Subject: hand tool for taking the fixed lids out of steel drums

Hello,

We sell yard and workshop equipment. Many of our customers turn closed steel drums into open bins, and they do it with a chisel or a grinder. We want to offer them a manual drum deheader: a hand tool that works its way round the rim and frees the lid. The user turns it with his own 1/2 in square-drive ratchet (ISO 1174).

It must suit 30 and 55 gallon drums and 5 gallon pails. Their rims are 286 to 572 mm across and 4 to 7 mm thick, in sheet up to 1.2 mm. The rim has to stay on the container. There is no power in most yards, and no chips may fall into the contents. A 55 gallon lid should be out within ten minutes; how many trips round that takes is up to you.

Clamping the tool to the rim should need no more than 130 N from one hand, often gloved and oily. The cutting edge will wear, so the user must be able to change it on site with one hex key. The tool is carried about all day: please keep it under 2.5 kg, and let it stow in a drawer space of 420 x 190 x 90 mm. It will lie in damp sheds and get a wipe of oil now and then.

We expect to sell 3,000 a year and need a works cost of no more than 95 euros. Our maker is a hand-tool forge with its own machine shop. Money for dedicated tooling is short, so only pieces that general machines can't make well should have their own. Two fitters will assemble the tools at a bench, with no shimming or hand fitting.

Regards,
Product purchasing

## Design

## What the rim and the hand allow

The lid's wall lies inside the rim. Cutting it there leaves the rim on the drum.

I assume a rolling wheel with a 60° edge that sinks 0.4 mm a lap, so 1.2 mm sheet takes at least three laps. At that depth it touches over about 7 mm, on average 0.41 mm wide: 2.9 mm² x 700 MPa (three times the sheet's yield) = 2.0 kN. I size the load path for 3.2 kN, to cover seams and overtightening, and allow 20 N m at the ratchet.

## Four choices that set the layout

| Choice | Option | At the brief's limits | Result |
|---|---|---|---|
| Cut | Saw or nibbler | drops chips | out |
| | Rolling wheel | wedges the sheet apart, several laps | chosen |
| Press | Plain lever | 2,000 N x 37.6 mm / 130 N = 578 mm long, in a 420 mm space | out |
| | Screw alone | about 4 N m, so a 62 mm knob at 130 N; no room beside the handle | out |
| | Toggle, with a screw for the gap | short lever, quick release | chosen |
| Drive | One gear | nothing but the user's grip stops the tool swivelling | out |
| | Two gears outside, wheel inside | three contacts on any diameter | chosen |
| Handle | Solid, forged with the head | 0.7 kg more, about 2.85 kg in all | out |
| | Welded tube, 26.9 x 1.5 mm | 0.19 kg | chosen |

## Walking round without swivelling

One 16-tooth pinion drives two 17-tooth gears, so both turn the same way. They are 37 mm apart and 28.5 mm over the tips, and stand about 2 mm out of the housing. In the worst case, a pail with a 7 mm rim, the wheel presses 12.5 mm inside the nearer gear's contact. That resists 2,000 N x 12.5 mm = 25 N m of swivel, more than the ratchet's 20.

A lap of a 572 mm drum takes 572 / (28.5 x 16/17) = 21 turns, and five laps take 107. A 2:1 reduction would nearly double the turns, so I stay near 1:1. Tooth bending is 833 N / (9 x 1.5 x 0.30) = about 206 MPa with the load shared. Swivel can leave nearly all of it on one gear, at up to 412 MPa; whether the case-hardened teeth last at that must be worked out before release.

The fork's underside and a lug ride on top of the rim. The wheel's edge runs 0.35 mm from the gears' mid-height, so the squeeze hardly tips the tool.

## A toggle that locks and still adjusts

The clamp lever and a link form the toggle between the arm's tail and the adjusting screw. The link rivet locks 0.6 mm past centre, where the link's hump meets the release lever. Both belong to the toggle, so the lock is the same at every knob setting.

The M10 screw moves the heel 14.5 mm, and the wheel about as far. A collar stops it with 1.9 mm left between wheel and gears. Opening the lever draws the wheel back about 8 mm. Between laps the user opens the lever, turns the knob in and closes again.

## Where 3.2 kN goes

- **Toggle:** the wheel is 37.6 mm from the pivot and the toggle's line 37.4 mm, so the toggle carries 3.2 kN and the pivot 6.4 kN.
- **Pivot rivet, 8.85 mm:** 3,200 N x 5.3 mm / 68 mm³ = 250 MPa, before the arm's twist.
- **Lever and link rivets, 5.85 mm:** 1,609 N x 3.0 mm / 19.7 mm³ = 245 MPa at the worse one. All three are ordered with a yield of at least 440 MPa.
- **Arm:** the wheel's edge is 16.85 mm below the arm's middle, a twist of 54 N m. A tongue deep in the fork takes it. The neck beside it sees 54,000 / (0.27 x 21.5 x 6.5²) = 220 MPa of shear and about 150 of bending, together 410 against 750 for quenched and tempered 42CrMo4.
- **Wheel axle, 12 mm:** the land below the grease groove takes 3,200 / (12 x 3.1) = 86 MPa. The cutting edge is level with the land's middle, so a longer hub would hardly share the load.
- **Cutter screw:** its shoulder is 3.95 mm above the wheel's edge, which makes 13 N m at 3.2 kN. A hand's 130 N, 130 mm out on the key, tightens it to 17 N m. The dry polyamide patch on its thread is ordered with at most 6 N m of drag, which leaves 11. I estimate that 24 N m without drag would hold the shoulder down to 39, so 11 hold it to 11 x 39 / 24 = 18. With a wheel 12.7 mm high the shoulder would be 11.65 mm above the edge: 37 N m, which needs 23 N m besides the drag.
- **Handle:** holding 20 N m at the grip takes 90 N, and bends the 1 mm deep weld at the tube's front to 90 N x 147 mm / 508 mm³ = 26 MPa.

## Dies only where they pay

Every 6,000 euros of tooling adds 2 euros a tool in the first year. Forging dies go to the three thick, shaped pieces; the flat ones are laser cut. The channel, the clamp lever and the grip need tools of their own too.

| Piece | Material | Process | What it asks of the shape |
|---|---|---|---|
| Head, base | S355 | forge, mill, tumble, plate | 3.2° draft, round edges |
| Cutter arm | 42CrMo4 | forge, mill, harden | draft, round-ended wheel pocket |
| Handle tube | S235 | saw, turn, knurl, drill | stock pipe diameter |
| Grip | TPE | injection mould | grooves that draw from two halves |
| Drive gears, pinion | 16MnCr5 | turn, broach the pinion, hob, case harden, grind | undercuts beside the gears' journals |
| Input shaft | 42CrMo4 | turn, mill, drill, broach, harden, grind | chip room below the square |
| Bushes (5 + 1) | 16MnCr5 | turn, case harden, grind | undercut at the flange |
| Cutting wheel | O1 | turn, harden, grind | 0.1 mm land at the edge |
| Cutter screw | 16MnCr5 | turn, broach, harden, grind, patch the thread | relief behind the thread |
| Channel | DC01 | stamp | one thickness, round bends |
| Screw sleeve | S235 | turn, tap after welding | collar for the weld |
| Adjusting screw | C45 | turn, knurl, harden the tip | thread relief |
| Toggle link | C45 | laser cut, drill, harden | flat blank |
| Clamp lever | S355 | laser cut, press, drill | one thickness |
| Release lever | S355 | laser cut, round the edges | flat blank |
| Three rivets | 23MnB4 | turn | soft tails to spin over |

Bought: return spring, M5 x 12 screws, dowels, E-clip and two spring pins. A 6 mm hex key with a 140 mm arm is to go in the box, but isn't on the parts list yet.

## Two fitters, no shims

1. Weld the sleeve into the channel, and tube and channel to the head; tap the sleeve; plate.
2. Press the bushes home from inside. Their flanges set the gears' 0.4 mm of end float.
3. Drop in the input shaft, then fit pinion and greased gears from below. Close with the base and its screws, and clip the shaft.
4. Pin the release lever into the clamp lever and drive the heel pin into the link. Then rivet lever, link and arm together. Shoulders on the lever and link rivets keep those joints free.
5. Slide the heel into the channel and rivet the arm into the fork.
6. Fit adjusting screw, spring, wheel with its screw, and grip.

## Check against the brief

| Target | Verdict |
|---|---|
| Rims 286 to 572 mm across, 4 to 7 mm thick | Met: three contacts; the gap closes on up to about 11 mm |
| 1/2 in ratchet | Met: 12.9 mm square, 16 deep |
| Rim stays, no chips, no power | Met by the layout; the cut edge is to be tested |
| Lid out in ten minutes | To be tested: 107 turns if it takes five laps |
| 130 N to clamp | To be tested: I estimate 57 to 99 N for 2 kN, with greased rivets |
| Gloved, oily hand | To be tested: grooved grip with a flange at each end |
| Edge changed with one hex key | Met for taking the wheel out: one screw, 6 mm key. To be tested for refitting: the patch needs no liquid, and the key in the box holds the shoulder down to 18 N m by estimate, against 13 at 3.2 kN. Wheels changed with the key alone must be shown to stay tight at 3.2 kN, also after the patch has been refitted several times, and the short bore to wear well |
| 2.5 kg | Met: about 2.15 kg from the pieces' volumes, though above my own goal of 1.8 kg |
| 420 x 190 x 90 mm | Met with the lever locked: 366 x 170 x 73 mm |
| Damp sheds | To be tested: the frame is plated, but wheel and gears are only blackened and need the oil |
| 95 euros at 3,000 a year | Not costed, nor are the dies and tools, the cutter screw's patch and the key: all to be priced before dies are ordered; served by laser-cut flat pieces, stock tube, one bush used five times and a bought spring |
| No shimming or hand fitting | Met for gears, lever and link: flanges and shoulders set the play. To be tested at the pivot rivet, which has no shoulder and must not close the fork's 0.2 mm of play |

Weak spots still open:

- An ordinary short key, held 85 mm out, gives the cutter screw only 11 N m. Less the patch's drag, that holds the shoulder to about 8 N m: too close to the 7.9 that 2 kN needs, and too little for 3.2. The arm must be marked for the long key, or the patch must drag less.
- The wheel's bore is only 5 mm long, so its edge can lean by 0.16 mm. If it then strays from its groove, the fit must be closer.
- The edge of the fork's rivet hole may reach 290 MPa against 355, an estimate to be tested.
- The knob has no outward stop and can be unscrewed; a stop must be added.
- The gearbox has no seal and needs regreasing, which is more than a wipe of oil: it must get a seal, or the buyer be asked to agree.

design.py (build123d, millimetres) builds the pieces and their assembly, and ends with product, the parts list, where each made piece names the folder of its shop programs. Its other words: bodies: what moves as one, the first standing still; joins: how the copies of a body hold; joints: a tree, each at 0 in the pose drawn; stops: copies that meet at the end of a range; loops: pins that close a linkage; couples: gears, screws, belts and cables; springs: their two ends; order: each copy with the way it comes from, and how far; show: about six seconds of the product at work; stands: false if it is held, hung or bolted down; in_place: wound, tied or threaded where it sits; yearly: how many are made in a year; spec: the ratings, loads, sizes and flows of such a product.

FILE: design.py
"""Manual rotary drum deheader: a locking toggle presses a cutting wheel into the lid, two gears walk the rim."""
from math import acos, atan2, cos, degrees, hypot, pi, radians, sin, sqrt, tan

from build123d import *


UP = (Align.CENTER, Align.CENTER, Align.MIN)
DOWN = (Align.CENTER, Align.CENTER, Align.MAX)


def turned(point, angle, origin=(0, 0)):
    """A point of a piece that is turned by angle and set down at origin."""
    c, s = cos(radians(angle)), sin(radians(angle))
    return origin[0] + point[0] * c - point[1] * s, origin[1] + point[0] * s + point[1] * c


def less(a, b):
    return a[0] - b[0], a[1] - b[1]


def bearing(point):
    return degrees(atan2(point[1], point[0])) % 360


# Fits and forgings
PLAY = 0.05  # running fits, off the shaft
PRESS = 0.04  # bushes in their seats
JOURNAL_PLAY = 0.08  # a bush closes by 0.03 as it is pressed in
RIVET_PLAY = 0.15  # off each rivet's shank: room for the quench and the nickel
UNDERCUT, UNDERCUT_R, UNDERCUT_RAMP = (0.2, 1.2), 0.5, 25  # depth and width, where a ground round meets a shoulder
DRAFT, EDGE_R = 3.2, 1.5  # head, base and arm lean by this draft

# Handle: along y, with the main pivot at x = y = 0
AXIS_Z = 41
SHANK_D, SHANK_END = 26.9, 133
FLAT_Z, FLAT_END = 10.5, 91
LEDGE_X, LEDGE_Z, LEDGE_FROM, LEDGE_TO = -19, 7.5, 78, 131  # the fill between shank and channel is forged on
SPIGOT_D, SPIGOT_L, SPIGOT_CONE_D = 23.3, 10, 24.9  # the cone leaves a groove 1 deep, which the weld fills
DRAIN_D, DRAIN_Y = 3, 8  # under the tube: vents the weld and drains the plating baths
TUBE_WALL, TUBE_END, TUBE_KNURL_L = 1.5, 335, 25  # knurled under the grip
FORK_W, FORK_FLOOR = 6.7, 15
FORK_MOUTH_W, FORK_MOUTH_Y = 7.3, -8.5  # relieved, so that the arm's twist bears close to the rivet
PIVOT_D = 9
PIVOT_SHANK = [((PIVOT_D - RIVET_PLAY) / 2, z) for z in (-FLAT_Z, FLAT_Z)]
PIVOT_HEAD = (14, 2.5, 0.8, 2.3)  # diameter, height, rim, width of the bevel
PIVOT_TAIL = (12, 2, 1, 1)

# Grip: (radius, place from its mouth)
GRIP_Y, GRIP_L, GRIP_BORE = 220, 120, 25.7  # stretched over the tube
GUARD_D, GUARD_W, BUTT_D, BUTT_W = 46, 7, 42, 8
BARREL = [(17.5, 12), (19.3, 58), (17.2, 106)]
GROOVES, GROOVE_FIRST, GROOVE_PITCH = 11, 14.5, 8.7
GROOVE_R, GROOVE_DEPTH, GROOVE_SHIFT = 3.5, 1, 1.6

# Gear housing: the head above the joint, the base below it
JOINT_Z, ROOF_Z, TOP_Z = 19, 30, 35
PARTING_Z = TOP_Z - EDGE_R
CASE_X, CASE_W, CASE_FRONT, CASE_BACK = 35.5, 96, 29, 81.5
CASE_BACK_R, CASE_CORNER_R, DRUM_R = 44, 3, 350
WINDOW_W, POCKET_PLAY, BLEND_R = 72, 1.25, 2
LUG_W, LUG_L, LUG_TOP = 10, 15.5, 39.5
LUG_FRONT = 16  # reaches 6 over the rim of a 286 pail
SCALLOP_D = 18
DECK_Z, SEAT_Z, RIM_W = 12.3, 13.5, 4.5  # the base is hollow underneath
SCREW_D, SCREW_L, SCREW_HOLE, SCREW_SEAT_D, TAP_DEPTH = 5, 12, 5.5, 10, 8
SCREWS = [(CASE_X + side * x, y) for side in (-1, 1) for x, y in ((39, 41), (26, 61))]
DOWEL_D, DOWEL_L, DOWEL_FIT = 5, 10, 0.03  # so much tight in the base and free in the head
DOWELS = [(CASE_X + side * 16, 70) for side in (-1, 1)]

# Gears
MODULE, PRESSURE_ANGLE, BACKLASH = 1.5, 20, 0.12
GEAR_TEETH, PINION_TEETH, GEAR_W = 17, 16, 9
GEAR_SPAN, GEAR_Y = 37, 41
GEARS = [(CASE_X + side * GEAR_SPAN / 2, GEAR_Y) for side in (-1, 1)]
PINION = (CASE_X, GEAR_Y + sqrt((MODULE * (GEAR_TEETH + PINION_TEETH) / 2) ** 2 - (GEAR_SPAN / 2) ** 2))
GEAR_Z, TOOTH_CHAMFER = (JOINT_Z + ROOF_Z - GEAR_W) / 2, 0.6
JOURNAL_D, JOURNAL_L, CENTRE_D = 12, 6, 4.5
BUSH_D, BUSH_L, BUSH_CHAMFER = 16, 5.5, 0.4  # the length is taken from the flange
FLANGE_D, FLANGE_T = 17.8, 0.8  # seats on the pocket's roof or floor, and leaves the gears 0.4 of end float

# Input shaft: heights from the pinion's underside
SOCKET_D, SOCKET_TOP, SOCKET_L, NECK_L = 22, 53, 26, 7
SQUARE, SQUARE_DEPTH, PILOT_D, PILOT_DEPTH, MOUTH_D = 12.9, 16, 13, 19, 19  # takes a 1/2 in square drive, ISO 1174
DETENT_D, DETENT_DEPTH = 6, 8  # cross hole in one flat for the drive's ball or pin, ISO 1174
HEX_AF, HEX_PLAY, STUB_D, STUB_L = 10, 0.1, 9, 12
STUB_BUSH_L = 7.5  # stands below the deck, so that the clip slides on from the side
CLIP_GROOVE_D, CLIP_GROOVE_W, CLIP_T, CLIP_D = 7, 0.95, 0.9, 14  # for an E-clip DIN 6799 7
CLIP_PLAY = 0.2
CLIP_TOP = JOINT_Z - STUB_BUSH_L - CLIP_PLAY - GEAR_Z

# Cutter arm: x from the pivot to the wheel
ARM_POSE, ARM_T, ARM_BACK, TAIL_BACK, ARM_CHAMFER = 18, 6.5, 8.5, 7.5, 0.6
WHEEL_X, TAIL, SPRING_EYE, SPRING_EYE_D = 39.5, (-43, -3.5), (-26, 3.5), 3.5
TONGUE = [(13, ARM_BACK, 6), (0, 15.5, 11), (-13, TAIL_BACK, 6)]  # lies deep in the fork and takes the wheel's twist
ARM_OUTLINE = [(-51, -13, 8), (22, -13, 50), (48.5, -9.5, 8), (48.5, ARM_BACK, 8), *TONGUE, (-51, TAIL_BACK, 10)]
JAW_SLANT, JAW_X, JAW_DEPTH, JAW_FILLET = -8, -22.5, 22.5, 1.5  # the jaw is slanted about the wheel to clear the fork
POCKET_X, POCKET_H, POCKET_Z, POCKET_R = -17.5, 5.3, -15.85, 2.5  # a low roof brings the screw's shoulder close to the cutting edge

# Cutting wheel and its screw
WHEEL_D, WHEEL_H, DISC_T, BEVEL_W, EDGE_LAND, HUB_D, HUB_FILLET = 31.75, 5, 3, 2.5, 0.1, 17, 1
AXLE_THREAD, AXLE_PITCH = 8, 1
AXLE_D, AXLE_HOLE, AXLE_RELIEF, AXLE_KEY, AXLE_KEY_DEPTH = 12, 12.1, (0.7, 2.2), 6, 4
GREASE_R, GREASE_DEPTH, GREASE_Z = 0.8, 0.3, -1.75  # a groove round the axle, above the land that takes the edge's load
AXLE_SEAT = POCKET_Z + POCKET_H / 2 + 0.3  # the shoulder bears on a spot face in the pocket's roof
AXLE_L, AXLE_TIP = JAW_DEPTH + AXLE_SEAT, 8.25  # the thread ends inside the arm, to save turns of the key

# Adjuster
CHANNEL_T, CHANNEL_R, CHANNEL_Y, CHANNEL_L = 2, 7.5, 68, 68
CHANNEL_X, FLOOR_W = -23.2, 3  # a narrow flat floor carries the spring's tab
FLOOR_R = CHANNEL_R - FLOOR_W / 2
MOUTH_LEG, MOUTH_L, LIP_START, LIP_FLAT, LIP_ANGLE, LIP_LEG = 9, 10, 19, 2, 48, 2.1
# A relief notch parts each cheek from its lip
CHEEK = [(-LIP_FLAT, LIP_START, 0), (-LIP_FLAT, LIP_START - CHANNEL_T, 0), (-MOUTH_LEG, MOUTH_L, 4), (-MOUTH_LEG, 0, 1.5)]
# The spring's tab is lanced from the floor ahead of the weld and folded back as a hook; it starts at the mouth's edge
TAB_W, TAB_R, TAB_ANGLE, TAB_LEG, TAB_K = 2.5, 2, 120, 2.2, 0.38
TAB_BEND = radians(TAB_ANGLE) * (TAB_R + TAB_K * CHANNEL_T)
TAB_Y = TAB_BEND + TAB_LEG
SLEEVE_D, SLEEVE_L, SLEEVE_CONE, SLEEVE_PLUG, PLUG_D, COLLAR_D = 14, 16, 4, 4, 14.6, 18
ADJUST_D, ADJUST_PITCH, ADJUST_L = 10, 1.5, 34.5
KNOB_D, KNOB_L, ADJUST_RELIEF = 17, 8, 3.15
KNURL_TEETH, KNURL_ROWS, KNURL_DEPTH = 26, 5, 0.3
STOP_D, STOP_L = 12, 3.5  # this collar meets the sleeve before the wheel can reach the gears
HEEL, HEEL_R, HEEL_PIN_D, HEEL_PIN_L = (CHANNEL_X, 112), 7.2, 4, 12
SLEEVE_Y, TIP_Y = CHANNEL_Y + CHANNEL_L, HEEL[1] + HEEL_R

KNOB_IN, KNOB_OUT = (360 * mm / ADJUST_PITCH for mm in (SLEEVE_Y + SLEEVE_L - TIP_Y - ADJUST_L, SLEEVE_Y - SLEEVE_PLUG - TIP_Y))

# Clamp lever: from its rivet in the arm's tail
LEVER_T, LEVER_GAP, LEVER_CORNER_R, LEVER_OPEN = 2, 7, 2.5, 50
LEVER_BACK, LEVER_STRAIGHT, LEVER_R, LEVER_SWEEP, LEVER_TAIL = -10, 33.5, 180, 22.5, 39.5
LEVER_KNEE = turned((LEVER_R, 0), LEVER_SWEEP, (LEVER_BACK - LEVER_R, LEVER_STRAIGHT))
KNUCKLE, RELEASE_PIN = (4.6, 31), (-1, 61.5)  # the knuckle locks 0.6 past centre
RELEASE_PIN_D, RELEASE_PIN_L = 4.5, 12
RIVET_D, RIVET_TAIL_D = 6, 5  # both rivets seat by a shoulder on the lower cheek, so that setting them leaves the joints free
LINK_HEAD, DOME_D, DOME_H = (7, 1.2, 0.6, 0.6), 10.5, 3.6
LEVER_W = LEVER_GAP + 2 * LEVER_T
RIVET_SHANK = [((d - RIVET_PLAY) / 2, z / 2) for d, z in ((RIVET_TAIL_D, -LEVER_W), (RIVET_TAIL_D, -LEVER_GAP), (RIVET_D, -LEVER_GAP), (RIVET_D, LEVER_W))]


def on_tail(along, inward):
    """A point of the lever's straight tail, measured from the knee and from the back."""
    return turned((inward, along), LEVER_SWEEP, LEVER_KNEE)


EAR_BACK, FLOOR_START = -6, 14  # ears and floor are cut back, so that the U's round corners clear the arm's tail
LEVER_OUTLINE = [(EAR_BACK, -8.5, 6), (6.5, -8.5, 7), (12.5, 32, 60), (4, 73, 150), (*on_tail(LEVER_TAIL, 9), 2),
                 (*on_tail(LEVER_TAIL, -5), 0), (-45, 100, 0), (-15, FLOOR_START, 0), (EAR_BACK, FLOOR_START, 6)]

# Toggle link: x from the knuckle to the heel
TAIL_AT = turned(TAIL, ARM_POSE)
KNUCKLE_AT, RELEASE_AT = turned(KNUCKLE, 0, TAIL_AT), turned(RELEASE_PIN, 0, TAIL_AT)
LINK_L, LINK_POSE = hypot(*less(HEEL, KNUCKLE_AT)), bearing(less(HEEL, KNUCKLE_AT))
LINK_T, LINK_HALF, LINK_EYE_R, HUMP, HUMP_RAMP = 6, 4.5, 6.5, 7, (37, 43)
# Its toe meets the lever's floor when the clamp is wide open
TOE_R, TOE_REACH = 2.5, 8
TOE_GAP = LEVER_CORNER_R - sqrt(LEVER_CORNER_R ** 2 - (LEVER_CORNER_R - (LEVER_GAP - LINK_T) / 2) ** 2)  # it lands in the floor's round corners
TOE = turned((LEVER_BACK + LEVER_T + TOE_GAP + TOE_R - KNUCKLE[0], -TOE_REACH), LEVER_OPEN - LINK_POSE)

# Release lever: its pad lies on the link's hump, its back on the clamp lever's floor
RELEASE_T, RELEASE_EDGE_R, RELEASE_LIFT = 6, 2, 15.3  # a solid blank
PAD = [less(turned((x, HUMP + PLAY), LINK_POSE, KNUCKLE_AT), TAIL_AT) for x in (46, 54)]
RELEASE_OUTLINE = [(*less(p[:2], RELEASE_PIN), p[2]) for p in [
    (-5, 46, 2.3), (0.5, 46, 2.3), (3.7, 60, 5), (2.7, 71, 6), (*PAD[0], 3), (*PAD[1], 2.5), (*on_tail(-14, 11), 10),
    (*on_tail(LEVER_TAIL + 5, 8), 20), (*on_tail(LEVER_TAIL + 18, 4.5), 3), (*on_tail(LEVER_TAIL + 16, -3.5), 3),
    (*on_tail(LEVER_TAIL + 3, LEVER_T), 8), (*on_tail(-37, LEVER_T), 20)]]

# Return spring: a stock locking-pliers spring with one long hook, from the arm's eye to the channel's tab; it pulls 13 N as drawn
SPRING_D, SPRING_WIRE, SPRING_COILS = 6, 0.8, 46  # wound wide and long, so that it pulls under 14 N on its hook with the knob in
SPRING_RATE, SPRING_TENSION = 0.65, 3  # N/mm, and the initial tension in N
HOOK_R, HOOK_L, LOOP_L = 4, 23.5, 4.5
SPRING_FREE = HOOK_L + SPRING_COILS * SPRING_WIRE + LOOP_L
EYE_AT, TAB_AT = turned(SPRING_EYE, ARM_POSE), turned((CHANNEL_R - SPRING_D / 2, TAB_Y - TAB_R), 0, (CHANNEL_X, CHANNEL_Y))
SPRING_POSE = bearing(less(TAB_AT, EYE_AT))
SPRING_START, SPRING_END = 0.1, hypot(*less(TAB_AT, EYE_AT)) + 1.1  # the wire's middle, in the eye and behind the tab
SPRING_L = SPRING_END - SPRING_START
on_spring = lambda along: turned((along, 0), SPRING_POSE, EYE_AT)


def rounded(corners):
    """A face from its corners (x, y, radius)."""
    with BuildSketch(mode=Mode.PRIVATE) as sketch:
        Polygon(*[c[:2] for c in corners], align=None)
        for x, y, radius in corners:
            if radius:
                fillet(sketch.vertices().sort_by_distance((x, y, 0))[0], radius)
    face = sketch.face()
    return face if face.normal_at().Z > 0 else -face


def lathed(profile):
    """A solid of revolution about z from points (radius, z) or (radius, z, fillet)."""
    with BuildPart(mode=Mode.PRIVATE) as part:
        with BuildSketch(Plane.XZ):
            add(rounded([(*p, 0)[:3] for p in profile]))
        revolve(axis=Axis.Z)
    return part.part


def undercut(r, z, way, size=UNDERCUT):
    """Profile from a shoulder at z, up (1) or down (-1), onto a round of radius r."""
    depth, width = size
    return [(r - depth, z, UNDERCUT_R), (r - depth, z + way * (width - depth / tan(radians(UNDERCUT_RAMP)))), (r, z + way * width)]


def drafted(face, z, height, edge=EDGE_R, angle=DRAFT):
    """One die's share of a forging: from the parting at z, up or down, with a rounded far edge."""
    with BuildPart(mode=Mode.PRIVATE) as part:
        extrude(Pos(0, 0, z) * face, height, dir=(0, 0, 1))
        draft(part.faces() - part.faces().filter_by(Plane.XY), Plane.XY.offset(z), angle if height > 0 else -angle)
        if edge:
            fillet(part.edges().group_by(Axis.Z)[-1 if height > 0 else 0], edge)
    return part.part


def drilled(d, depth, angle=140):
    """The room of a blind hole along +z, with the drill's point."""
    return lathed([(0, 0), (d / 2, 0), (d / 2, depth), (0, depth + d / 2 / tan(radians(angle / 2)))])


def case_plan(z, inset=0):
    """The housing's outline at height z: concave toward the drum, round behind."""
    inset += (PARTING_Z - z) * tan(radians(DRAFT))
    with BuildSketch(mode=Mode.PRIVATE) as plan:
        with Locations((CASE_X, CASE_BACK - inset)):
            Rectangle(CASE_W - 2 * inset, CASE_BACK, align=(Align.CENTER, Align.MAX))
        fillet(plan.vertices().group_by(Axis.Y)[-1], CASE_BACK_R - inset)
        with Locations((CASE_X, CASE_FRONT - DRUM_R)):
            Circle(DRUM_R + inset, mode=Mode.SUBTRACT)
        fillet(plan.vertices().group_by(Axis.Y)[0], CASE_CORNER_R)
    return plan.face()


def pocket_plan():
    """Room for the three gears, open to the front as the window."""
    reach = MODULE * (GEAR_TEETH + 2) / 2 + POCKET_PLAY
    with BuildSketch(mode=Mode.PRIVATE) as plan:
        with Locations((CASE_X, GEAR_Y)):
            SlotCenterToCenter(GEAR_SPAN, 2 * reach)
        with Locations(PINION):
            Circle(reach)
        add(rounded([(CASE_X - WINDOW_W / 2, 10, 0), (CASE_X + WINDOW_W / 2, 10, 0), (CASE_X + WINDOW_W / 2, CASE_FRONT, 0),
                     (GEARS[1][0] + reach, GEAR_Y, 0), (GEARS[0][0] - reach, GEAR_Y, 0), (CASE_X - WINDOW_W / 2, CASE_FRONT, 0)]))
    return plan.face()


def saddle_section():
    """Across the handle: the web that blends the shank into the housing's top."""
    foot = SHANK_D / 2 + (AXIS_Z - TOP_Z) * tan(radians(2 * DRAFT))
    return [(-SHANK_D, 0, 0), (foot + BLEND_R, 0, 0), (foot + BLEND_R, TOP_Z, 0), (foot, TOP_Z, BLEND_R),
            (SHANK_D / 2 - 0.05, AXIS_Z, 0), (-SHANK_D, AXIS_Z, 0)]


def trough(wall):
    """Across the channel: its inside (wall 0) or its outside."""
    half, r = CHANNEL_R + wall, FLOOR_R + wall
    return Plane.XZ * rounded([(0, -half, 0), (half, -half, r), (half, half, r), (0, half, 0)])


def head_forging(stock=0):
    r = SHANK_D / 2
    with BuildPart() as head:
        # Shank with a ball nose, flats and a spigot for the tube
        with BuildSketch(Plane.XY.offset(AXIS_Z)):
            with BuildLine():
                RadiusArc((0, -r), (r, 0), -r)
                Polyline((r, 0), (r, SHANK_END - r + SPIGOT_CONE_D / 2), (SPIGOT_D / 2, SHANK_END + (SPIGOT_CONE_D - SPIGOT_D) / 2),
                         (SPIGOT_D / 2, SHANK_END + SPIGOT_L - 4), (0, SHANK_END + SPIGOT_L), (0, -r))
            make_face()
        revolve(axis=Axis((0, 0, AXIS_Z), (0, 1, 0)))
        with BuildSketch(Plane.YZ.offset(-r)):
            for side, end in ((1, FLAT_END), (-1, CASE_FRONT + 5)):
                add(rounded([(-r, AXIS_Z + side * FLAT_Z, 0), (end - 2, AXIS_Z + side * FLAT_Z, 3),
                             (end + 4, AXIS_Z + side * (r + 1), 0), (-r, AXIS_Z + side * (r + 1), 0)]))
        extrude(amount=SHANK_D, mode=Mode.SUBTRACT)
        # Ledge for the channel
        ledge = rounded([(LEDGE_X, LEDGE_FROM, 3), (0, LEDGE_FROM, 3), (0, LEDGE_TO, 3), (LEDGE_X, LEDGE_TO, 3)])
        for side in (1, -1):
            add(drafted(ledge, AXIS_Z, side * LEDGE_Z))
        # Upper gear housing
        with BuildPart() as case:
            add(drafted(case_plan(AXIS_Z), AXIS_Z, JOINT_Z - stock - AXIS_Z, 0))
            with BuildPart(mode=Mode.PRIVATE) as saddle:
                add(case.part)
                extrude(Plane.XZ * rounded(saddle_section()), -2 * CASE_BACK, mode=Mode.INTERSECT)
            split(bisect_by=Plane.XY.offset(TOP_Z), keep=Keep.BOTTOM)
            fillet(case.edges().group_by(Axis.Z)[-1], EDGE_R)
            add(saddle.part)
        # Lug that rides on the rim, level with the fork's underside
        with BuildSketch(mode=Mode.PRIVATE) as lug:
            with Locations((CASE_X + (CASE_W - LUG_W) / 2 - 0.3, LUG_FRONT + LUG_L / 2)):
                RectangleRounded(LUG_W, LUG_L, 2.5)
        add(drafted(lug.face(), PARTING_Z, LUG_TOP - PARTING_Z))
        add(drafted(lug.face(), PARTING_Z, AXIS_Z - FLAT_Z - PARTING_Z, 1))
    return head.part


def make_head():
    with BuildPart() as head:
        add(head_forging())
        # Fork
        for y, width in ((FORK_FLOOR, FORK_W), (FORK_MOUTH_Y, FORK_MOUTH_W)):
            with Locations((0, y, AXIS_Z)):
                Box(3 * SHANK_D, 2 * SHANK_D, width, align=(Align.CENTER, Align.MAX, Align.CENTER), mode=Mode.SUBTRACT)
        with Locations((0, 0, AXIS_Z)):
            Cylinder(PIVOT_D / 2, SHANK_D, mode=Mode.SUBTRACT)
        # Seat for the channel
        extrude(Pos(CHANNEL_X, CHANNEL_Y, AXIS_Z) * trough(CHANNEL_T), CHANNEL_L, dir=(0, 1, 0), mode=Mode.SUBTRACT)
        # Gear pocket, bush seats, and the scallop that clears the left bush
        extrude(Pos(0, 0, JOINT_Z) * pocket_plan(), ROOF_Z - JOINT_Z, dir=(0, 0, 1), mode=Mode.SUBTRACT)
        with Locations(*[(*at, ROOF_Z) for at in (*GEARS, PINION)]):
            Cylinder(BUSH_D / 2, TOP_Z - ROOF_Z, align=UP, mode=Mode.SUBTRACT)
        with Locations((*GEARS[0], TOP_Z)):
            Cylinder(SCALLOP_D / 2, SHANK_D, align=UP, mode=Mode.SUBTRACT)
        with Locations(*[(*at, JOINT_Z) for at in SCREWS]):
            Cylinder(SCREW_D / 2, TAP_DEPTH, align=UP, mode=Mode.SUBTRACT)
            add(drilled(4.2, TAP_DEPTH + 3), mode=Mode.SUBTRACT)
        with Locations(*[(*at, JOINT_Z) for at in DOWELS]):
            add(drilled(DOWEL_D + DOWEL_FIT, DOWEL_L / 2 + 2), mode=Mode.SUBTRACT)
    return head.part

def base_forging(stock=0):
    with BuildPart() as base:
        add(drafted(case_plan(JOINT_Z + stock), JOINT_Z + stock, -JOINT_Z - stock))
        add(drafted(case_plan(0, RIM_W), 0, DECK_Z, angle=5), mode=Mode.SUBTRACT)
    return base.part


def make_base():
    with BuildPart() as base:
        add(base_forging())
        with Locations(*GEARS, PINION):
            Cylinder(BUSH_D / 2, JOINT_Z, align=UP, mode=Mode.SUBTRACT)
        with Locations(*SCREWS):
            Cylinder(SCREW_HOLE / 2, JOINT_Z, align=UP, mode=Mode.SUBTRACT)
            Cylinder(SCREW_SEAT_D / 2, SEAT_Z, align=UP, mode=Mode.SUBTRACT)
        with Locations(*DOWELS):
            Cylinder((DOWEL_D - DOWEL_FIT) / 2, JOINT_Z, align=UP, mode=Mode.SUBTRACT)
    return base.part

def make_handle_tube():
    with BuildPart() as tube:
        with BuildSketch():
            Circle(SHANK_D / 2)
            Circle(SHANK_D / 2 - TUBE_WALL, mode=Mode.SUBTRACT)
        extrude(amount=TUBE_END - SHANK_END)
        Cone(SPIGOT_CONE_D / 2, 0, SPIGOT_CONE_D / 2, align=UP, mode=Mode.SUBTRACT)  # seats on the spigot's cone
        with Locations(Location((0, 0, DRAIN_Y), (-90, 0, 0))):
            Cylinder(DRAIN_D / 2, SHANK_D, align=UP, mode=Mode.SUBTRACT)
    return tube.part


def grip_outside():
    with BuildPart() as grip:
        with BuildSketch(Plane.XZ):
            with BuildLine():
                barrel = ThreePointArc(*BARREL)
                guard, butt = GUARD_D / 2 - GUARD_W / 2, BUTT_D / 2 - BUTT_W / 2
                Polyline((butt, GRIP_L), (0, GRIP_L), (0, 0), (guard, 0))
                ThreePointArc((guard, 0), (GUARD_D / 2, GUARD_W / 2), (guard + 1, GUARD_W - 0.15))
                TangentArc(BARREL[0], (guard + 1, GUARD_W - 0.15), tangent=-(barrel % 0))
                ThreePointArc((butt, GRIP_L), (BUTT_D / 2, GRIP_L - BUTT_W / 2), (butt + 2.4, GRIP_L - BUTT_W + 0.8))
                TangentArc(BARREL[-1], (butt + 2.4, GRIP_L - BUTT_W + 0.8), tangent=barrel % 1)
            make_face()
        revolve(axis=Axis.Z)
        # Finger grooves on both flanks; they fade out toward the plain top and bottom
        for k in range(GROOVES):
            z = GROOVE_FIRST + k * GROOVE_PITCH
            radius = barrel.arc_center.X + sqrt(barrel.radius ** 2 - (z - barrel.arc_center.Y) ** 2)
            for side in (-1, 1):
                with Locations(Location((side * GROOVE_SHIFT, 0, z), 90 - side * 90)):
                    Torus(radius - GROOVE_DEPTH + GROOVE_SHIFT + GROOVE_R, GROOVE_R, mode=Mode.SUBTRACT)
    return grip.part


def make_grip():
    with BuildPart() as grip:
        add(grip_outside())
        Cylinder(GRIP_BORE / 2, TUBE_END - GRIP_Y, align=UP, mode=Mode.SUBTRACT)
    return grip.part


def gear_plan(teeth):
    """Involute teeth; the first one points along x."""
    pitch = MODULE * teeth / 2
    base, tip, root = pitch * cos(radians(PRESSURE_ANGLE)), pitch + MODULE, pitch - 1.25 * MODULE
    involute = lambda r: tan(acos(base / r)) - acos(base / r)
    half = lambda r: degrees((pi * MODULE - 2 * BACKLASH) / (4 * pitch) + involute(pitch) - involute(max(r, base)))
    radii = [base + (tip - base) * (k / 4) ** 1.5 for k in range(5)]
    with BuildSketch(mode=Mode.PRIVATE) as plan:
        with BuildLine():
            for k in range(teeth):
                at = lambda r, side, k=k: turned((r, 0), k * 360 / teeth + side * half(r))
                for side in (-1, 1):
                    Line(at(root, side), at(base, side))
                    Spline([at(r, side) for r in radii])
                RadiusArc(at(tip, -1), at(tip, 1), -tip)
                RadiusArc(at(root, 1), at(root, -1, k + 1), -root)
        make_face()
    return plan.face()


def make_drive_gear():
    r, tip = (JOURNAL_D - JOURNAL_PLAY) / 2, MODULE * (GEAR_TEETH + 2) / 2
    cone = CENTRE_D / 2 / tan(radians(30))  # centre holes for hobbing and grinding
    half = [(tip + TOOTH_CHAMFER, -2 * TOOTH_CHAMFER), (tip - TOOTH_CHAMFER, 0), *undercut(r, 0, 1),
            (r, JOURNAL_L - 0.4), (r - 0.4, JOURNAL_L), (CENTRE_D / 2, JOURNAL_L), (0, JOURNAL_L - cone)]
    with BuildPart() as gear:
        add(lathed([(x, -z, *more) for x, z, *more in reversed(half)] + [(x, GEAR_W + z, *more) for x, z, *more in half]))
        extrude(gear_plan(GEAR_TEETH), GEAR_W + JOURNAL_L, both=True, mode=Mode.INTERSECT)
    return gear.part


def make_pinion():
    with BuildPart() as pinion:
        with BuildSketch():
            add(gear_plan(PINION_TEETH))
            RegularPolygon(HEX_AF / 2, 6, major_radius=False, mode=Mode.SUBTRACT)
        extrude(amount=GEAR_W)
    return pinion.part


def bush(bore, length):
    """Its flange lies under z = 0."""
    inner, outer, c = bore / 2, (BUSH_D + PRESS) / 2, BUSH_CHAMFER
    return lathed([(inner, c - FLANGE_T), (inner + c, -FLANGE_T), (FLANGE_D / 2, -FLANGE_T), (FLANGE_D / 2, 0), *undercut(outer, 0, 1),
                   (outer, length - c), (outer - c, length), (inner + c, length), (inner, length - c)])


def make_bush():
    return bush(JOURNAL_D, BUSH_L)


def make_stub_bush():
    return bush(STUB_D, STUB_BUSH_L)


def make_input_shaft():
    stub, journal, socket, waist = (STUB_D - JOURNAL_PLAY) / 2, (JOURNAL_D - JOURNAL_PLAY) / 2, SOCKET_D / 2, SOCKET_TOP - SOCKET_L
    with BuildPart() as shaft:
        add(lathed([(0, -STUB_L), (stub - 0.5, -STUB_L), (stub, 0.5 - STUB_L), (stub, 0), (journal, 0), (journal, waist - NECK_L),
                    (socket, waist), (socket, SOCKET_TOP - 0.6), (socket - 0.6, SOCKET_TOP), (MOUTH_D / 2, SOCKET_TOP),
                    (0, SOCKET_TOP - MOUTH_D / 2 / tan(radians(118 / 2)))]))
        with BuildSketch():
            Circle(JOURNAL_D)
            RegularPolygon((HEX_AF - HEX_PLAY) / 2, 6, major_radius=False, mode=Mode.SUBTRACT)
        extrude(amount=GEAR_W, mode=Mode.SUBTRACT)
        with BuildSketch(Plane.XY.offset(CLIP_TOP + CLIP_GROOVE_W - CLIP_T)):
            Circle(STUB_D)
            Circle(CLIP_GROOVE_D / 2, mode=Mode.SUBTRACT)
        extrude(amount=-CLIP_GROOVE_W, mode=Mode.SUBTRACT)
        with Locations(Location((0, 0, SOCKET_TOP), (180, 0, 0))):
            add(drilled(PILOT_D, PILOT_DEPTH), mode=Mode.SUBTRACT)
            Box(SQUARE, SQUARE, SQUARE_DEPTH, align=UP, mode=Mode.SUBTRACT)
        with Locations(Location((0, 0, SOCKET_TOP - DETENT_DEPTH), (0, -90, 0))):
            Cylinder(DETENT_D / 2, SOCKET_D, align=UP, mode=Mode.SUBTRACT)
    return shaft.part


def arm_forging(stock=1):
    with BuildPart() as arm:
        for side in (1, -1):
            add(drafted(rounded(ARM_OUTLINE), 0, side * (ARM_T / 2 + stock)))
        heel = lambda y: (WHEEL_X + JAW_X - 2.5 - y * tan(radians(JAW_SLANT)), y, 3)
        add(drafted(rounded([heel(ARM_OUTLINE[1][1]), *ARM_OUTLINE[1:4], heel(ARM_BACK)]), 0, -JAW_DEPTH))
    return arm.part


def make_cutter_arm():
    with BuildPart() as arm:
        add(arm_forging())
        split(bisect_by=Plane.XY.offset(ARM_T / 2), keep=Keep.BOTTOM)
        with BuildSketch(Plane(Location((WHEEL_X, 0), JAW_SLANT) * Plane.XZ.location)):
            add(rounded([(-100, -30, 0), (JAW_X, -30, 0), (JAW_X, -ARM_T / 2, JAW_FILLET), (-100, -ARM_T / 2, 0)]))
            with Locations((POCKET_X, POCKET_Z)):
                RectangleRounded(2 * WHEEL_D, POCKET_H, POCKET_R, align=(Align.MIN, Align.CENTER))
        extrude(amount=30, both=True, mode=Mode.SUBTRACT)
        with Locations(TAIL):
            Hole(RIVET_D / 2)
        for at, d in (((0, 0), PIVOT_D), (SPRING_EYE, SPRING_EYE_D), ((WHEEL_X, 0), AXLE_THREAD)):
            with Locations((*at, ARM_T / 2)):
                CounterSinkHole(d / 2, d / 2 + ARM_CHAMFER, counter_sink_angle=90)
        with Locations((WHEEL_X, 0, AXLE_SEAT)):
            Cylinder(AXLE_HOLE / 2, JAW_DEPTH, align=DOWN, mode=Mode.SUBTRACT)
    return arm.part


def flat_head(z, d, height, rim, bevel):
    return [(d / 2, z), (d / 2, z + rim), (d / 2 - bevel, z + height), (0, z + height)]


def spun_tail(half, tail):
    """Profile of a rivet's tail after it has been spun over."""
    return [(r, -z) for r, z in reversed(flat_head(half, *tail))]


def make_pivot_rivet():
    return lathed([*spun_tail(FLAT_Z, PIVOT_TAIL), *PIVOT_SHANK, *flat_head(FLAT_Z, *PIVOT_HEAD)])


def make_link_rivet():
    return lathed([*spun_tail(LEVER_W / 2, LINK_HEAD), *RIVET_SHANK, *flat_head(LEVER_W / 2, *LINK_HEAD)])


def make_lever_rivet():
    with BuildPart() as rivet:
        with BuildSketch(Plane.XZ):
            with BuildLine():
                rim, top = (DOME_D / 2, LEVER_W / 2), (0, LEVER_W / 2 + DOME_H)
                Polyline(top, *spun_tail(LEVER_W / 2, LINK_HEAD), *RIVET_SHANK, rim)
                TangentArc(top, rim, tangent=(1, 0))
            make_face()
        revolve(axis=Axis.Z)
    return rivet.part


def make_cutting_wheel():
    bore, edge, hub = AXLE_D / 2, WHEEL_D / 2, HUB_D / 2
    with BuildPart() as wheel:
        with BuildSketch(Plane.XZ):
            add(rounded([(bore, 0, 0), (edge - BEVEL_W, 0, 0), (edge, (DISC_T - EDGE_LAND) / 2, 0), (edge, (DISC_T + EDGE_LAND) / 2, 0),
                         (edge - BEVEL_W, DISC_T, 0), (hub, DISC_T, HUB_FILLET), (hub, WHEEL_H, 0), (bore, WHEEL_H, 0)]))
        revolve(axis=Axis.Z)
    return wheel.part


def make_cutter_screw():
    r, thread = (AXLE_D - PLAY) / 2, AXLE_THREAD / 2
    with BuildPart() as screw:
        add(lathed([(0, -AXLE_L), (r - 0.4, -AXLE_L), (r, 0.4 - AXLE_L), (r, 0), *undercut(thread, 0, 1, AXLE_RELIEF),
                    (thread, AXLE_TIP - 0.6), (thread - 0.6, AXLE_TIP), (0, AXLE_TIP)]))
        with Locations((0, 0, GREASE_Z)):
            Torus(r - GREASE_DEPTH + GREASE_R, GREASE_R, mode=Mode.SUBTRACT)
        with BuildSketch(Plane.XY.offset(-AXLE_L)):
            RegularPolygon(AXLE_KEY / 2 + PLAY, 6, major_radius=False)
        extrude(amount=AXLE_KEY_DEPTH, mode=Mode.SUBTRACT)
        with Locations((0, 0, -AXLE_L)):
            add(drilled(AXLE_KEY + 2 * PLAY, AXLE_KEY_DEPTH + 1.5), mode=Mode.SUBTRACT)
    return screw.part


def make_channel():
    """Along y, open toward -x: straight cheeks at the mouth, then lips that keep the link's heel in."""
    with BuildPart() as channel:
        extrude(trough(CHANNEL_T), CHANNEL_L, dir=(0, 1, 0))
        extrude(trough(0), CHANNEL_L, dir=(0, 1, 0), mode=Mode.SUBTRACT)
        cheek = rounded([(0, 0, 0), (0, CHANNEL_L, 0), (-LIP_FLAT, CHANNEL_L, 0), *CHEEK[1:]])
        for side in (1, -1):
            extrude(Pos(0, 0, side * CHANNEL_R) * cheek, CHANNEL_T, dir=(0, 0, side))
            with BuildSketch(Plane.YZ.offset(-LIP_FLAT)) as root:
                with Locations(((LIP_START + CHANNEL_L) / 2, side * (CHANNEL_R + CHANNEL_T / 2))):
                    Rectangle(CHANNEL_L - LIP_START, CHANNEL_T)
            curl = Axis((-LIP_FLAT, 0, 0), (0, -side, 0))
            revolve(axis=curl, revolution_arc=LIP_ANGLE)
            extrude(root.sketch.rotate(curl, LIP_ANGLE), -LIP_LEG)
        # The spring's tab
        with BuildSketch(Plane.XZ.offset(-TAB_Y)) as root:
            with Locations((CHANNEL_R + CHANNEL_T / 2, 0)):
                Rectangle(CHANNEL_T, TAB_W)
        extrude(amount=TAB_Y, mode=Mode.SUBTRACT)
        fold = Axis((CHANNEL_R - TAB_R, TAB_Y, 0), (0, 0, -1))
        revolve(root.sketch, axis=fold, revolution_arc=TAB_ANGLE)
        extrude(root.sketch.rotate(fold, TAB_ANGLE), TAB_LEG)
    return channel.part


def make_screw_sleeve():
    """The channel's closed, threaded end: a turned plug welded in"""
    bore, plug, collar, neck = ADJUST_D / 2, PLUG_D / 2, COLLAR_D / 2, SLEEVE_D / 2
    return lathed([(bore, -SLEEVE_PLUG), (plug - 0.5, -SLEEVE_PLUG), (plug, 0.5 - SLEEVE_PLUG), (plug, 0), (collar, 0), (collar, 1),
                   (neck, SLEEVE_CONE), (neck, SLEEVE_L - 0.6), (neck - 0.6, SLEEVE_L), (bore, SLEEVE_L)])


def make_adjusting_screw():
    r, neck, stop, knob, face = ADJUST_D / 2, ADJUST_D / 2 - 1, STOP_D / 2, KNOB_D / 2, ADJUST_L + STOP_L
    pitch = 2 * pi * knob / KNURL_TEETH
    with BuildPart() as screw:
        add(lathed([(0, 0), (r - 1.2, 0), (r, 1.2), (r, ADJUST_L - ADJUST_RELIEF), (neck, ADJUST_L - ADJUST_RELIEF), (neck, ADJUST_L),
                    (stop, ADJUST_L), (stop, face, 0.5), (knob - 0.6, face), (knob, face + 0.6), (knob, face + KNOB_L - 0.6),
                    (knob - 0.6, face + KNOB_L), (0, face + KNOB_L)]))
        # Diamond knurl
        with BuildSketch(*[Plane(Location((0, 0, face + KNOB_L / 2 + (row - KNURL_ROWS // 2) * 0.6 * pitch), (k + row % 2 / 2) * 360 / KNURL_TEETH)
                                 * Plane.YZ.offset(knob + 0.1).location) for row in range(KNURL_ROWS) for k in range(KNURL_TEETH)]):
            RegularPolygon(0.5 * pitch, 4)
        extrude(amount=-KNURL_DEPTH - 0.1, taper=55, mode=Mode.SUBTRACT)
    return screw.part


def link_plan():
    taper = (LINK_EYE_R - TOE_R) / hypot(*TOE)
    on_nose = lambda r, angle: turned((r, 0), bearing(TOE) + angle)
    with BuildSketch(mode=Mode.PRIVATE) as plan:
        add(rounded([(*on_nose(LINK_EYE_R, -degrees(acos(taper))), 8), (*on_nose(LINK_EYE_R / taper, 0), TOE_R),
                     (*on_nose(LINK_EYE_R, degrees(acos(taper))), 8), (10, -LINK_HALF, 20), (LINK_L - 14, -LINK_HALF, 10),
                     (LINK_L - 4, -HEEL_R, 10), (LINK_L, -HEEL_R, 0), (LINK_L, HEEL_R, 0),
                     (HUMP_RAMP[1], HUMP, 5), (HUMP_RAMP[0], LINK_HALF, 5), (10, LINK_HALF, 20)]))
        with Locations((LINK_L, 0)):
            Circle(HEEL_R)
    return plan.face()


def make_toggle_link():
    with BuildPart() as link:
        extrude(link_plan(), LINK_T / 2, both=True)
        Hole(RIVET_D / 2)
        with Locations((LINK_L, 0)):
            Hole(HEEL_PIN_D / 2)
    return link.part


def lever_form(inset, depth=30):
    """The solid that the lever's U is formed round (inset by its thickness) or in (inset 0)."""
    half, r = LEVER_W / 2 - inset, LEVER_CORNER_R + LEVER_T - inset
    x, start = LEVER_BACK + inset, -20
    with BuildPart(mode=Mode.PRIVATE) as form:
        with BuildLine():
            straight = Line((LEVER_BACK, start), (LEVER_BACK, LEVER_STRAIGHT))
            TangentArc(straight @ 1, LEVER_KNEE, tangent=(0, 1))
            Line(LEVER_KNEE, on_tail(LEVER_TAIL + 15, 0))
        with BuildSketch(Plane.XZ.offset(-start)):
            add(rounded([(x, -half, r), (LEVER_BACK + depth, -half, 0), (LEVER_BACK + depth, half, 0), (x, half, r)]))
        sweep()
    return form.part


def make_clamp_lever():
    with BuildPart() as lever:
        add(lever_form(0, 28))
        add(lever_form(LEVER_T), mode=Mode.SUBTRACT)
        extrude(rounded(LEVER_OUTLINE), LEVER_W, both=True, mode=Mode.INTERSECT)
        with Locations((0, 0), KNUCKLE):
            Hole(RIVET_TAIL_D / 2)
            Cylinder(RIVET_D / 2, LEVER_W, align=UP, mode=Mode.SUBTRACT)
        with Locations(RELEASE_PIN):
            Hole(RELEASE_PIN_D / 2)
    return lever.part


def make_release_lever():
    with BuildPart() as release:
        extrude(rounded(RELEASE_OUTLINE), RELEASE_T / 2, both=True)
        fillet(release.edges().filter_by(Plane.XY), RELEASE_EDGE_R)
        Hole((RELEASE_PIN_D + 0.2) / 2)
    return release.part


def make_return_spring():
    """As fitted, along z from the crown of its long hook."""
    r, body, elbow = (SPRING_D - SPRING_WIRE) / 2, SPRING_L - HOOK_L - LOOP_L, 1.5
    with BuildPart() as spring:
        with BuildLine():
            coils = Helix(body / SPRING_COILS, body, r, center=(0, 0, HOOK_L))
            leg = Line((HOOK_R, 0, HOOK_R), (r, -elbow, HOOK_L - elbow))
            hook = TangentArc(leg @ 0, (-HOOK_R, 0, HOOK_R + 1), tangent=-(leg % 0))
            Spline(leg @ 1, coils @ 0, tangents=(leg % 1, coils % 0))
            neck = Spline(coils @ 1, (r, elbow / 2, SPRING_L - r), tangents=(coils % 1, (0, 0, 1)))
            TangentArc(neck @ 1, (-0.8 * r, 0, SPRING_L - 1.6 * r), tangent=neck % 1)
        with BuildSketch(Plane(hook @ 1, z_dir=hook % 1)):
            Circle(SPRING_WIRE / 2)
        sweep()
    return spring.part


def make_base_screw():
    with BuildPart() as screw:
        Cylinder(SCREW_D / 2, SCREW_L, align=DOWN)
        Cylinder(4.25, SCREW_D, align=UP)
        with BuildSketch(Plane.XY.offset(SCREW_D)):
            RegularPolygon(2, 6, major_radius=False)
        extrude(amount=-2.75, mode=Mode.SUBTRACT)
    return screw.part


def dowel(d, length):
    return lathed([(0, 0), (0.4 * d, 0), (d / 2, 0.1 * d), (d / 2, length - 0.1 * d), (0.4 * d, length), (0, length)])

def spring_pin(d, length):
    """As squeezed in its drilled hole; free, it is about a tenth larger."""
    with BuildPart() as pin:
        Cylinder(d / 2, length)
        Hole(0.3 * d)
        Box(0.12 * d, d, length, align=(Align.CENTER, Align.MAX, Align.CENTER), mode=Mode.SUBTRACT)
    return pin.part


def make_e_clip():
    with BuildPart() as clip:
        with BuildSketch():
            Circle(CLIP_D / 2)
            Circle(CLIP_GROOVE_D / 2, mode=Mode.SUBTRACT)
            Rectangle(CLIP_D, 5.84, align=(Align.MIN, Align.CENTER), mode=Mode.SUBTRACT)
        extrude(amount=CLIP_T)
    return clip.part


def mesh_phase(gear):
    """The turn of a drive gear that lays its teeth into the pinion's gaps."""
    line = bearing(less(gear, PINION))
    return line + 180 + (180 + line * PINION_TEETH) / GEAR_TEETH

if __name__ == "__main__":
    along_y = lambda x, y: Location((x, y, AXIS_Z), (-90, 0, 0))
    at = lambda point, z=AXIS_Z, angle=0: Location((*point, z), angle)
    wheel_at = turned((WHEEL_X, 0), ARM_POSE)
    gear, bush_12, screw, pin = make_drive_gear(), make_bush(), make_base_screw(), dowel(DOWEL_D, DOWEL_L)
    assembly = Compound(children=[
        Location() * make_head(),  # Head-1
        Location() * make_base(),  # Base-1
        along_y(0, SHANK_END) * make_handle_tube(),  # Handle tube-1
        along_y(0, GRIP_Y) * make_grip(),  # Grip-1
        *[at(p, ROOF_Z) * bush_12 for p in (*GEARS, PINION)],  # Bush
        *[at(p, JOINT_Z) * Rot(180, 0, 0) * bush_12 for p in GEARS],  # Bush
        at(PINION, JOINT_Z) * Rot(180, 0, 0) * make_stub_bush(),  # Stub bush-1
        *[at(p, GEAR_Z, mesh_phase(p)) * gear for p in GEARS],  # Drive gear
        at(PINION, GEAR_Z) * make_pinion(),  # Pinion-1
        at(PINION, GEAR_Z) * make_input_shaft(),  # Input shaft-1
        at(PINION, GEAR_Z + CLIP_TOP - CLIP_T) * make_e_clip(),  # E-clip-1
        *[at(p, SEAT_Z) * Rot(180, 0, 0) * screw for p in SCREWS],  # Base screw
        *[at(p, JOINT_Z - DOWEL_L / 2) * pin for p in DOWELS],  # Dowel
        at((0, 0), AXIS_Z, ARM_POSE) * make_cutter_arm(),  # Cutter arm-1
        at((0, 0)) * make_pivot_rivet(),  # Pivot rivet-1
        at(wheel_at, AXIS_Z + POCKET_Z - WHEEL_H / 2) * make_cutting_wheel(),  # Cutting wheel-1
        at(wheel_at, AXIS_Z + AXLE_SEAT) * make_cutter_screw(),  # Cutter screw-1
        at((CHANNEL_X, CHANNEL_Y)) * make_channel(),  # Channel-1
        along_y(CHANNEL_X, SLEEVE_Y) * make_screw_sleeve(),  # Screw sleeve-1
        along_y(CHANNEL_X, TIP_Y) * make_adjusting_screw(),  # Adjusting screw-1
        at(KNUCKLE_AT, AXIS_Z, LINK_POSE) * make_toggle_link(),  # Toggle link-1
        at(HEEL) * spring_pin(HEEL_PIN_D, HEEL_PIN_L),  # Heel pin-1
        at(TAIL_AT) * make_clamp_lever(),  # Clamp lever-1
        at(TAIL_AT) * make_lever_rivet(),  # Lever rivet-1
        at(KNUCKLE_AT) * make_link_rivet(),  # Link rivet-1
        at(RELEASE_AT) * make_release_lever(),  # Release lever-1
        at(RELEASE_AT) * spring_pin(RELEASE_PIN_D, RELEASE_PIN_L),  # Release pin-1
        at(on_spring(SPRING_START), AXIS_Z, SPRING_POSE + 180) * Rot(0, -90, 0) * make_return_spring(),  # Return spring-1
    ])

NICKEL, BLACK = "nickel", "blackened steel"
Z = [0, 0, 1]
made = lambda name, material, finish=NICKEL, **more: {name: {"folder": name.lower().replace(" ", "_"), "material": material, "finish": finish, **more}}
thread = lambda male, d, pitch, start, end: {"male": male, "d": d, "pitch": pitch, "from": start, "to": end}
hinge = lambda name, on, point, z=AXIS_Z, **more: {"name": name, "type": "hinge", "on": on, "moves": name, "at": [*point, z], "axis": Z, **more}
put = lambda *copies, way, travel: {"put": list(copies), "from": way, "travel": travel}
ABOVE, BELOW, FRONT, BEHIND = Z, [0, 0, -1], [0, -1, 0], [0, 1, 0]

product = {
    "name": "Manual rotary drum deheader",
    "yearly": 3000,
    "stands": False,
    "pieces": {
        **made("Head", "structural steel S355"),
        **made("Base", "structural steel S355"),
        **made("Handle tube", "mild steel S235"),
        **made("Grip", "TPE", "#34353a plastic"),
        **made("Bush", "case-hardening steel 16MnCr5", BLACK),
        **made("Stub bush", "case-hardening steel 16MnCr5", BLACK),
        **made("Drive gear", "case-hardening steel 16MnCr5", BLACK),
        **made("Pinion", "case-hardening steel 16MnCr5", BLACK),
        **made("Input shaft", "alloy steel 42CrMo4"),
        **made("Cutter arm", "alloy steel 42CrMo4", threads=[thread(False, AXLE_THREAD, AXLE_PITCH, [WHEEL_X, 0, AXLE_SEAT], [WHEEL_X, 0, ARM_T / 2])]),
        # The rivets' bar is cold-heading stock, spheroidised and drawn: yield 440 MPa at least
        **made("Pivot rivet", "bolt steel 23MnB4", set=True),
        **made("Lever rivet", "bolt steel 23MnB4", set=True),
        **made("Link rivet", "bolt steel 23MnB4", set=True),
        **made("Cutting wheel", "tool steel O1", BLACK),
        **made("Cutter screw", "case-hardening steel 16MnCr5", BLACK, threads=[thread(True, AXLE_THREAD, AXLE_PITCH, [0, 0, AXLE_PITCH], [0, 0, AXLE_TIP])]),
        **made("Channel", "steel DC01"),
        **made("Screw sleeve", "mild steel S235", threads=[thread(False, ADJUST_D, ADJUST_PITCH, [0, 0, -SLEEVE_PLUG], [0, 0, SLEEVE_L])]),
        **made("Adjusting screw", "steel C45", threads=[thread(True, ADJUST_D, ADJUST_PITCH, [0, 0, 0], [0, 0, ADJUST_L - ADJUST_RELIEF])]),
        **made("Toggle link", "steel C45"),
        **made("Clamp lever", "structural steel S355"),
        **made("Release lever", "structural steel S355"),
        "Return spring": {"bought": f"extension spring for locking pliers, one long hook, wire {SPRING_WIRE}, outside {SPRING_D}, {SPRING_COILS} coils, "
                                    f"free length {SPRING_FREE:.1f}, {SPRING_RATE} N/mm, initial tension {SPRING_TENSION} N",
                          "material": "spring steel", "finish": NICKEL},
        "Base screw": {"bought": f"ISO4762 M{SCREW_D}x{SCREW_L}"},
        "Dowel": {"bought": f"ISO2338 {DOWEL_D}x{DOWEL_L}"},
        "Heel pin": {"bought": f"slotted spring pin ISO 8752 {HEEL_PIN_D} x {HEEL_PIN_L}", "material": "spring steel", "finish": "zinc steel"},
        "E-clip": {"bought": f"DIN6799 {CLIP_GROOVE_D}"},
        "Release pin": {"bought": f"slotted spring pin ISO 8752 {RELEASE_PIN_D} x {RELEASE_PIN_L}", "material": "spring steel", "finish": "zinc steel"},
    },
    "bodies": {
        "frame": ["Head-1"],
        "input": ["Input shaft-1", "Pinion-1", "E-clip-1"],
        "left gear": ["Drive gear-1"],
        "right gear": ["Drive gear-2"],
        "arm": ["Cutter arm-1", "Cutter screw-1"],
        "wheel": ["Cutting wheel-1"],
        "lever": ["Clamp lever-1", "Lever rivet-1", "Link rivet-1", "Release pin-1"],
        "link": ["Toggle link-1", "Heel pin-1"],
        "release": ["Release lever-1"],
        "knob": ["Adjusting screw-1"],
    },
    "joins": [
        ["Handle tube-1", "Head-1", "weld"],  # butt weld on the spigot, dressed flush
        ["Channel-1", "Head-1", "weld"],  # along the ledge, above and below
        ["Screw sleeve-1", "Channel-1", "weld"],  # TIG, round the collar
        ["Grip-1", "Handle tube-1", "press"],  # stretched over the knurl
        *[[f"Bush-{n}", "Head-1" if n < 4 else "Base-1", "press"] for n in range(1, 6)],
        ["Stub bush-1", "Base-1", "press"], ["Dowel-1", "Base-1", "press"], ["Dowel-2", "Base-1", "press"],
        ["Pivot rivet-1", "Head-1", "stake"], ["Lever rivet-1", "Clamp lever-1", "stake"], ["Link rivet-1", "Clamp lever-1", "stake"],
        ["Heel pin-1", "Toggle link-1", "press"], ["Release pin-1", "Clamp lever-1", "press"],
    ],
    "joints": [
        hinge("input", "frame", PINION, GEAR_Z),
        hinge("left gear", "frame", GEARS[0], GEAR_Z),
        hinge("right gear", "frame", GEARS[1], GEAR_Z),
        hinge("arm", "frame", (0, 0)),
        hinge("wheel", "arm", turned((WHEEL_X, 0), ARM_POSE), AXIS_Z + POCKET_Z),
        {"name": "knob", "type": "screw", "on": "frame", "moves": "knob", "at": [*HEEL, AXIS_Z], "axis": BEHIND,
         "pitch": ADJUST_PITCH, "range": [KNOB_IN, KNOB_OUT]},
        # The heel butts on the screw's tip, held there by the spring and the load and guided by the channel
        {"name": "link", "type": "turn-slide", "on": "frame", "moves": "link", "at": [*HEEL, AXIS_Z], "axis": BEHIND, "about": Z},
        hinge("lever", "link", KNUCKLE_AT, range=[0, LEVER_OPEN]),
        hinge("release", "lever", RELEASE_AT, range=[-RELEASE_LIFT, 0], after={"lever": 7}, holds_by="hand"),
    ],
    "loops": [{"between": ["lever", "arm"], "at": [*TAIL_AT, AXIS_Z], "axis": Z},
              {"between": ["link", "knob"], "type": "ball", "at": [*HEEL, AXIS_Z], "axis": BEHIND}],
    "stops": [
        {"joint": "lever", "at": 0, "between": ["Release lever-1", "Toggle link-1"]},
        {"joint": "lever", "at": LEVER_OPEN, "between": ["Toggle link-1", "Clamp lever-1"]},
        {"joint": "knob", "at": KNOB_IN, "between": ["Adjusting screw-1", "Screw sleeve-1"]},
        {"joint": "release", "at": 0, "between": ["Release lever-1", "Clamp lever-1"]},
        {"joint": "release", "at": -RELEASE_LIFT, "between": ["Release lever-1", "Clamp lever-1"]},
    ],
    "couples": [{"follows": name, "drive": "input", "ratio": -PINION_TEETH / GEAR_TEETH, "between": [f"Drive gear-{n}", "Pinion-1"]}
                for n, name in ((1, "left gear"), (2, "right gear"))],
    "springs": [{"copy": "Return spring-1", "from": ["arm", [*on_spring(SPRING_START), AXIS_Z]], "to": ["frame", [*on_spring(SPRING_END), AXIS_Z]]}],
    "order": [
        {"put": ["Head-1"]},
        put("Handle tube-1", way=BEHIND, travel=20),
        {"group": "adjuster", "steps": [{"put": ["Channel-1"]}, put("Screw sleeve-1", way=BEHIND, travel=15)]},
        put("@adjuster", way=[-1, 0, 0], travel=20),
        put("Bush-1", "Bush-2", "Bush-3", way=BELOW, travel=30),  # each pressed home to its flange
        put("Input shaft-1", way=ABOVE, travel=50),
        put("Pinion-1", way=BELOW, travel=25),
        put("Drive gear-1", "Drive gear-2", way=BELOW, travel=30),  # greased
        {"group": "bottom", "steps": [{"put": ["Base-1"]}, put("Bush-4", "Bush-5", "Stub bush-1", "Dowel-1", "Dowel-2", way=ABOVE, travel=15)]},
        put("@bottom", way=BELOW, travel=25),
        put(*[f"Base screw-{n}" for n in range(1, 5)], way=BELOW, travel=30),  # 6 N m, with medium threadlocker
        {"put": ["E-clip-1"], "path": [[-10, 0, 0], [0, 0, -20]]},
        {"group": "toggle", "steps": [
            {"put": ["Clamp lever-1"]},
            put("Release lever-1", way=[1, 0, 0], travel=40),
            put("Release pin-1", way=ABOVE, travel=20),
            {"group": "strut", "steps": [{"put": ["Toggle link-1"]}, put("Heel pin-1", way=ABOVE, travel=15)]},
            put("@strut", way=[1, 0, 0], travel=30),
            put("Link rivet-1", way=ABOVE, travel=20),
            put("Cutter arm-1", way=FRONT, travel=30),
            put("Lever rivet-1", way=ABOVE, travel=20)]},  # all three rivets are greased, and their tails spun over
        {"put": ["@toggle"], "path": [[0, -14, 0], [-4, -10, 0], [0, -3.5, 0], [-3, 0, 0], [0, -130, 0]]},  # the heel goes in over the tab
        put("Pivot rivet-1", way=ABOVE, travel=30),
        put("Adjusting screw-1", way=BEHIND, travel=40),
        {"put": ["Return spring-1"], "in_place": "threaded"},  # hung on the tab, then its long hook through the arm's eye
        put("Cutting wheel-1", way=[0.7, -0.7, 0], travel=40),  # its bore filled with MoS2 grease
        put("Cutter screw-1", way=BELOW, travel=30),  # 17 N m against its shoulder, with a dry polyamide patch on the thread
        put("Grip-1", way=BEHIND, travel=120),
    ],
    "spec": {
        "size": [356, None, 76],
        "grams": 1800,
        "work": [{"drive": "lever", "by": "hand", "out": "arm", "travel": 10, "newtons": 2000 * WHEEL_X}],
        "loads": [{"joint": "lever", "newtons": 133}, {"joint": "input", "newton_metres": 20}, {"on": "Cutting wheel-1", "newtons": 3200, "way": FRONT}],
    },
    "show": [
        {"move": {"release": -RELEASE_LIFT, "lever": 7}, "seconds": 0.5},
        {"move": {"release": 0, "lever": LEVER_OPEN}, "seconds": 1},
        {"move": {"knob": 1440}, "seconds": 1},
        {"move": {"lever": 0}, "seconds": 1},
        {"move": {"input": -720, "wheel": -600}, "seconds": 3, "steady": True},
    ],
}
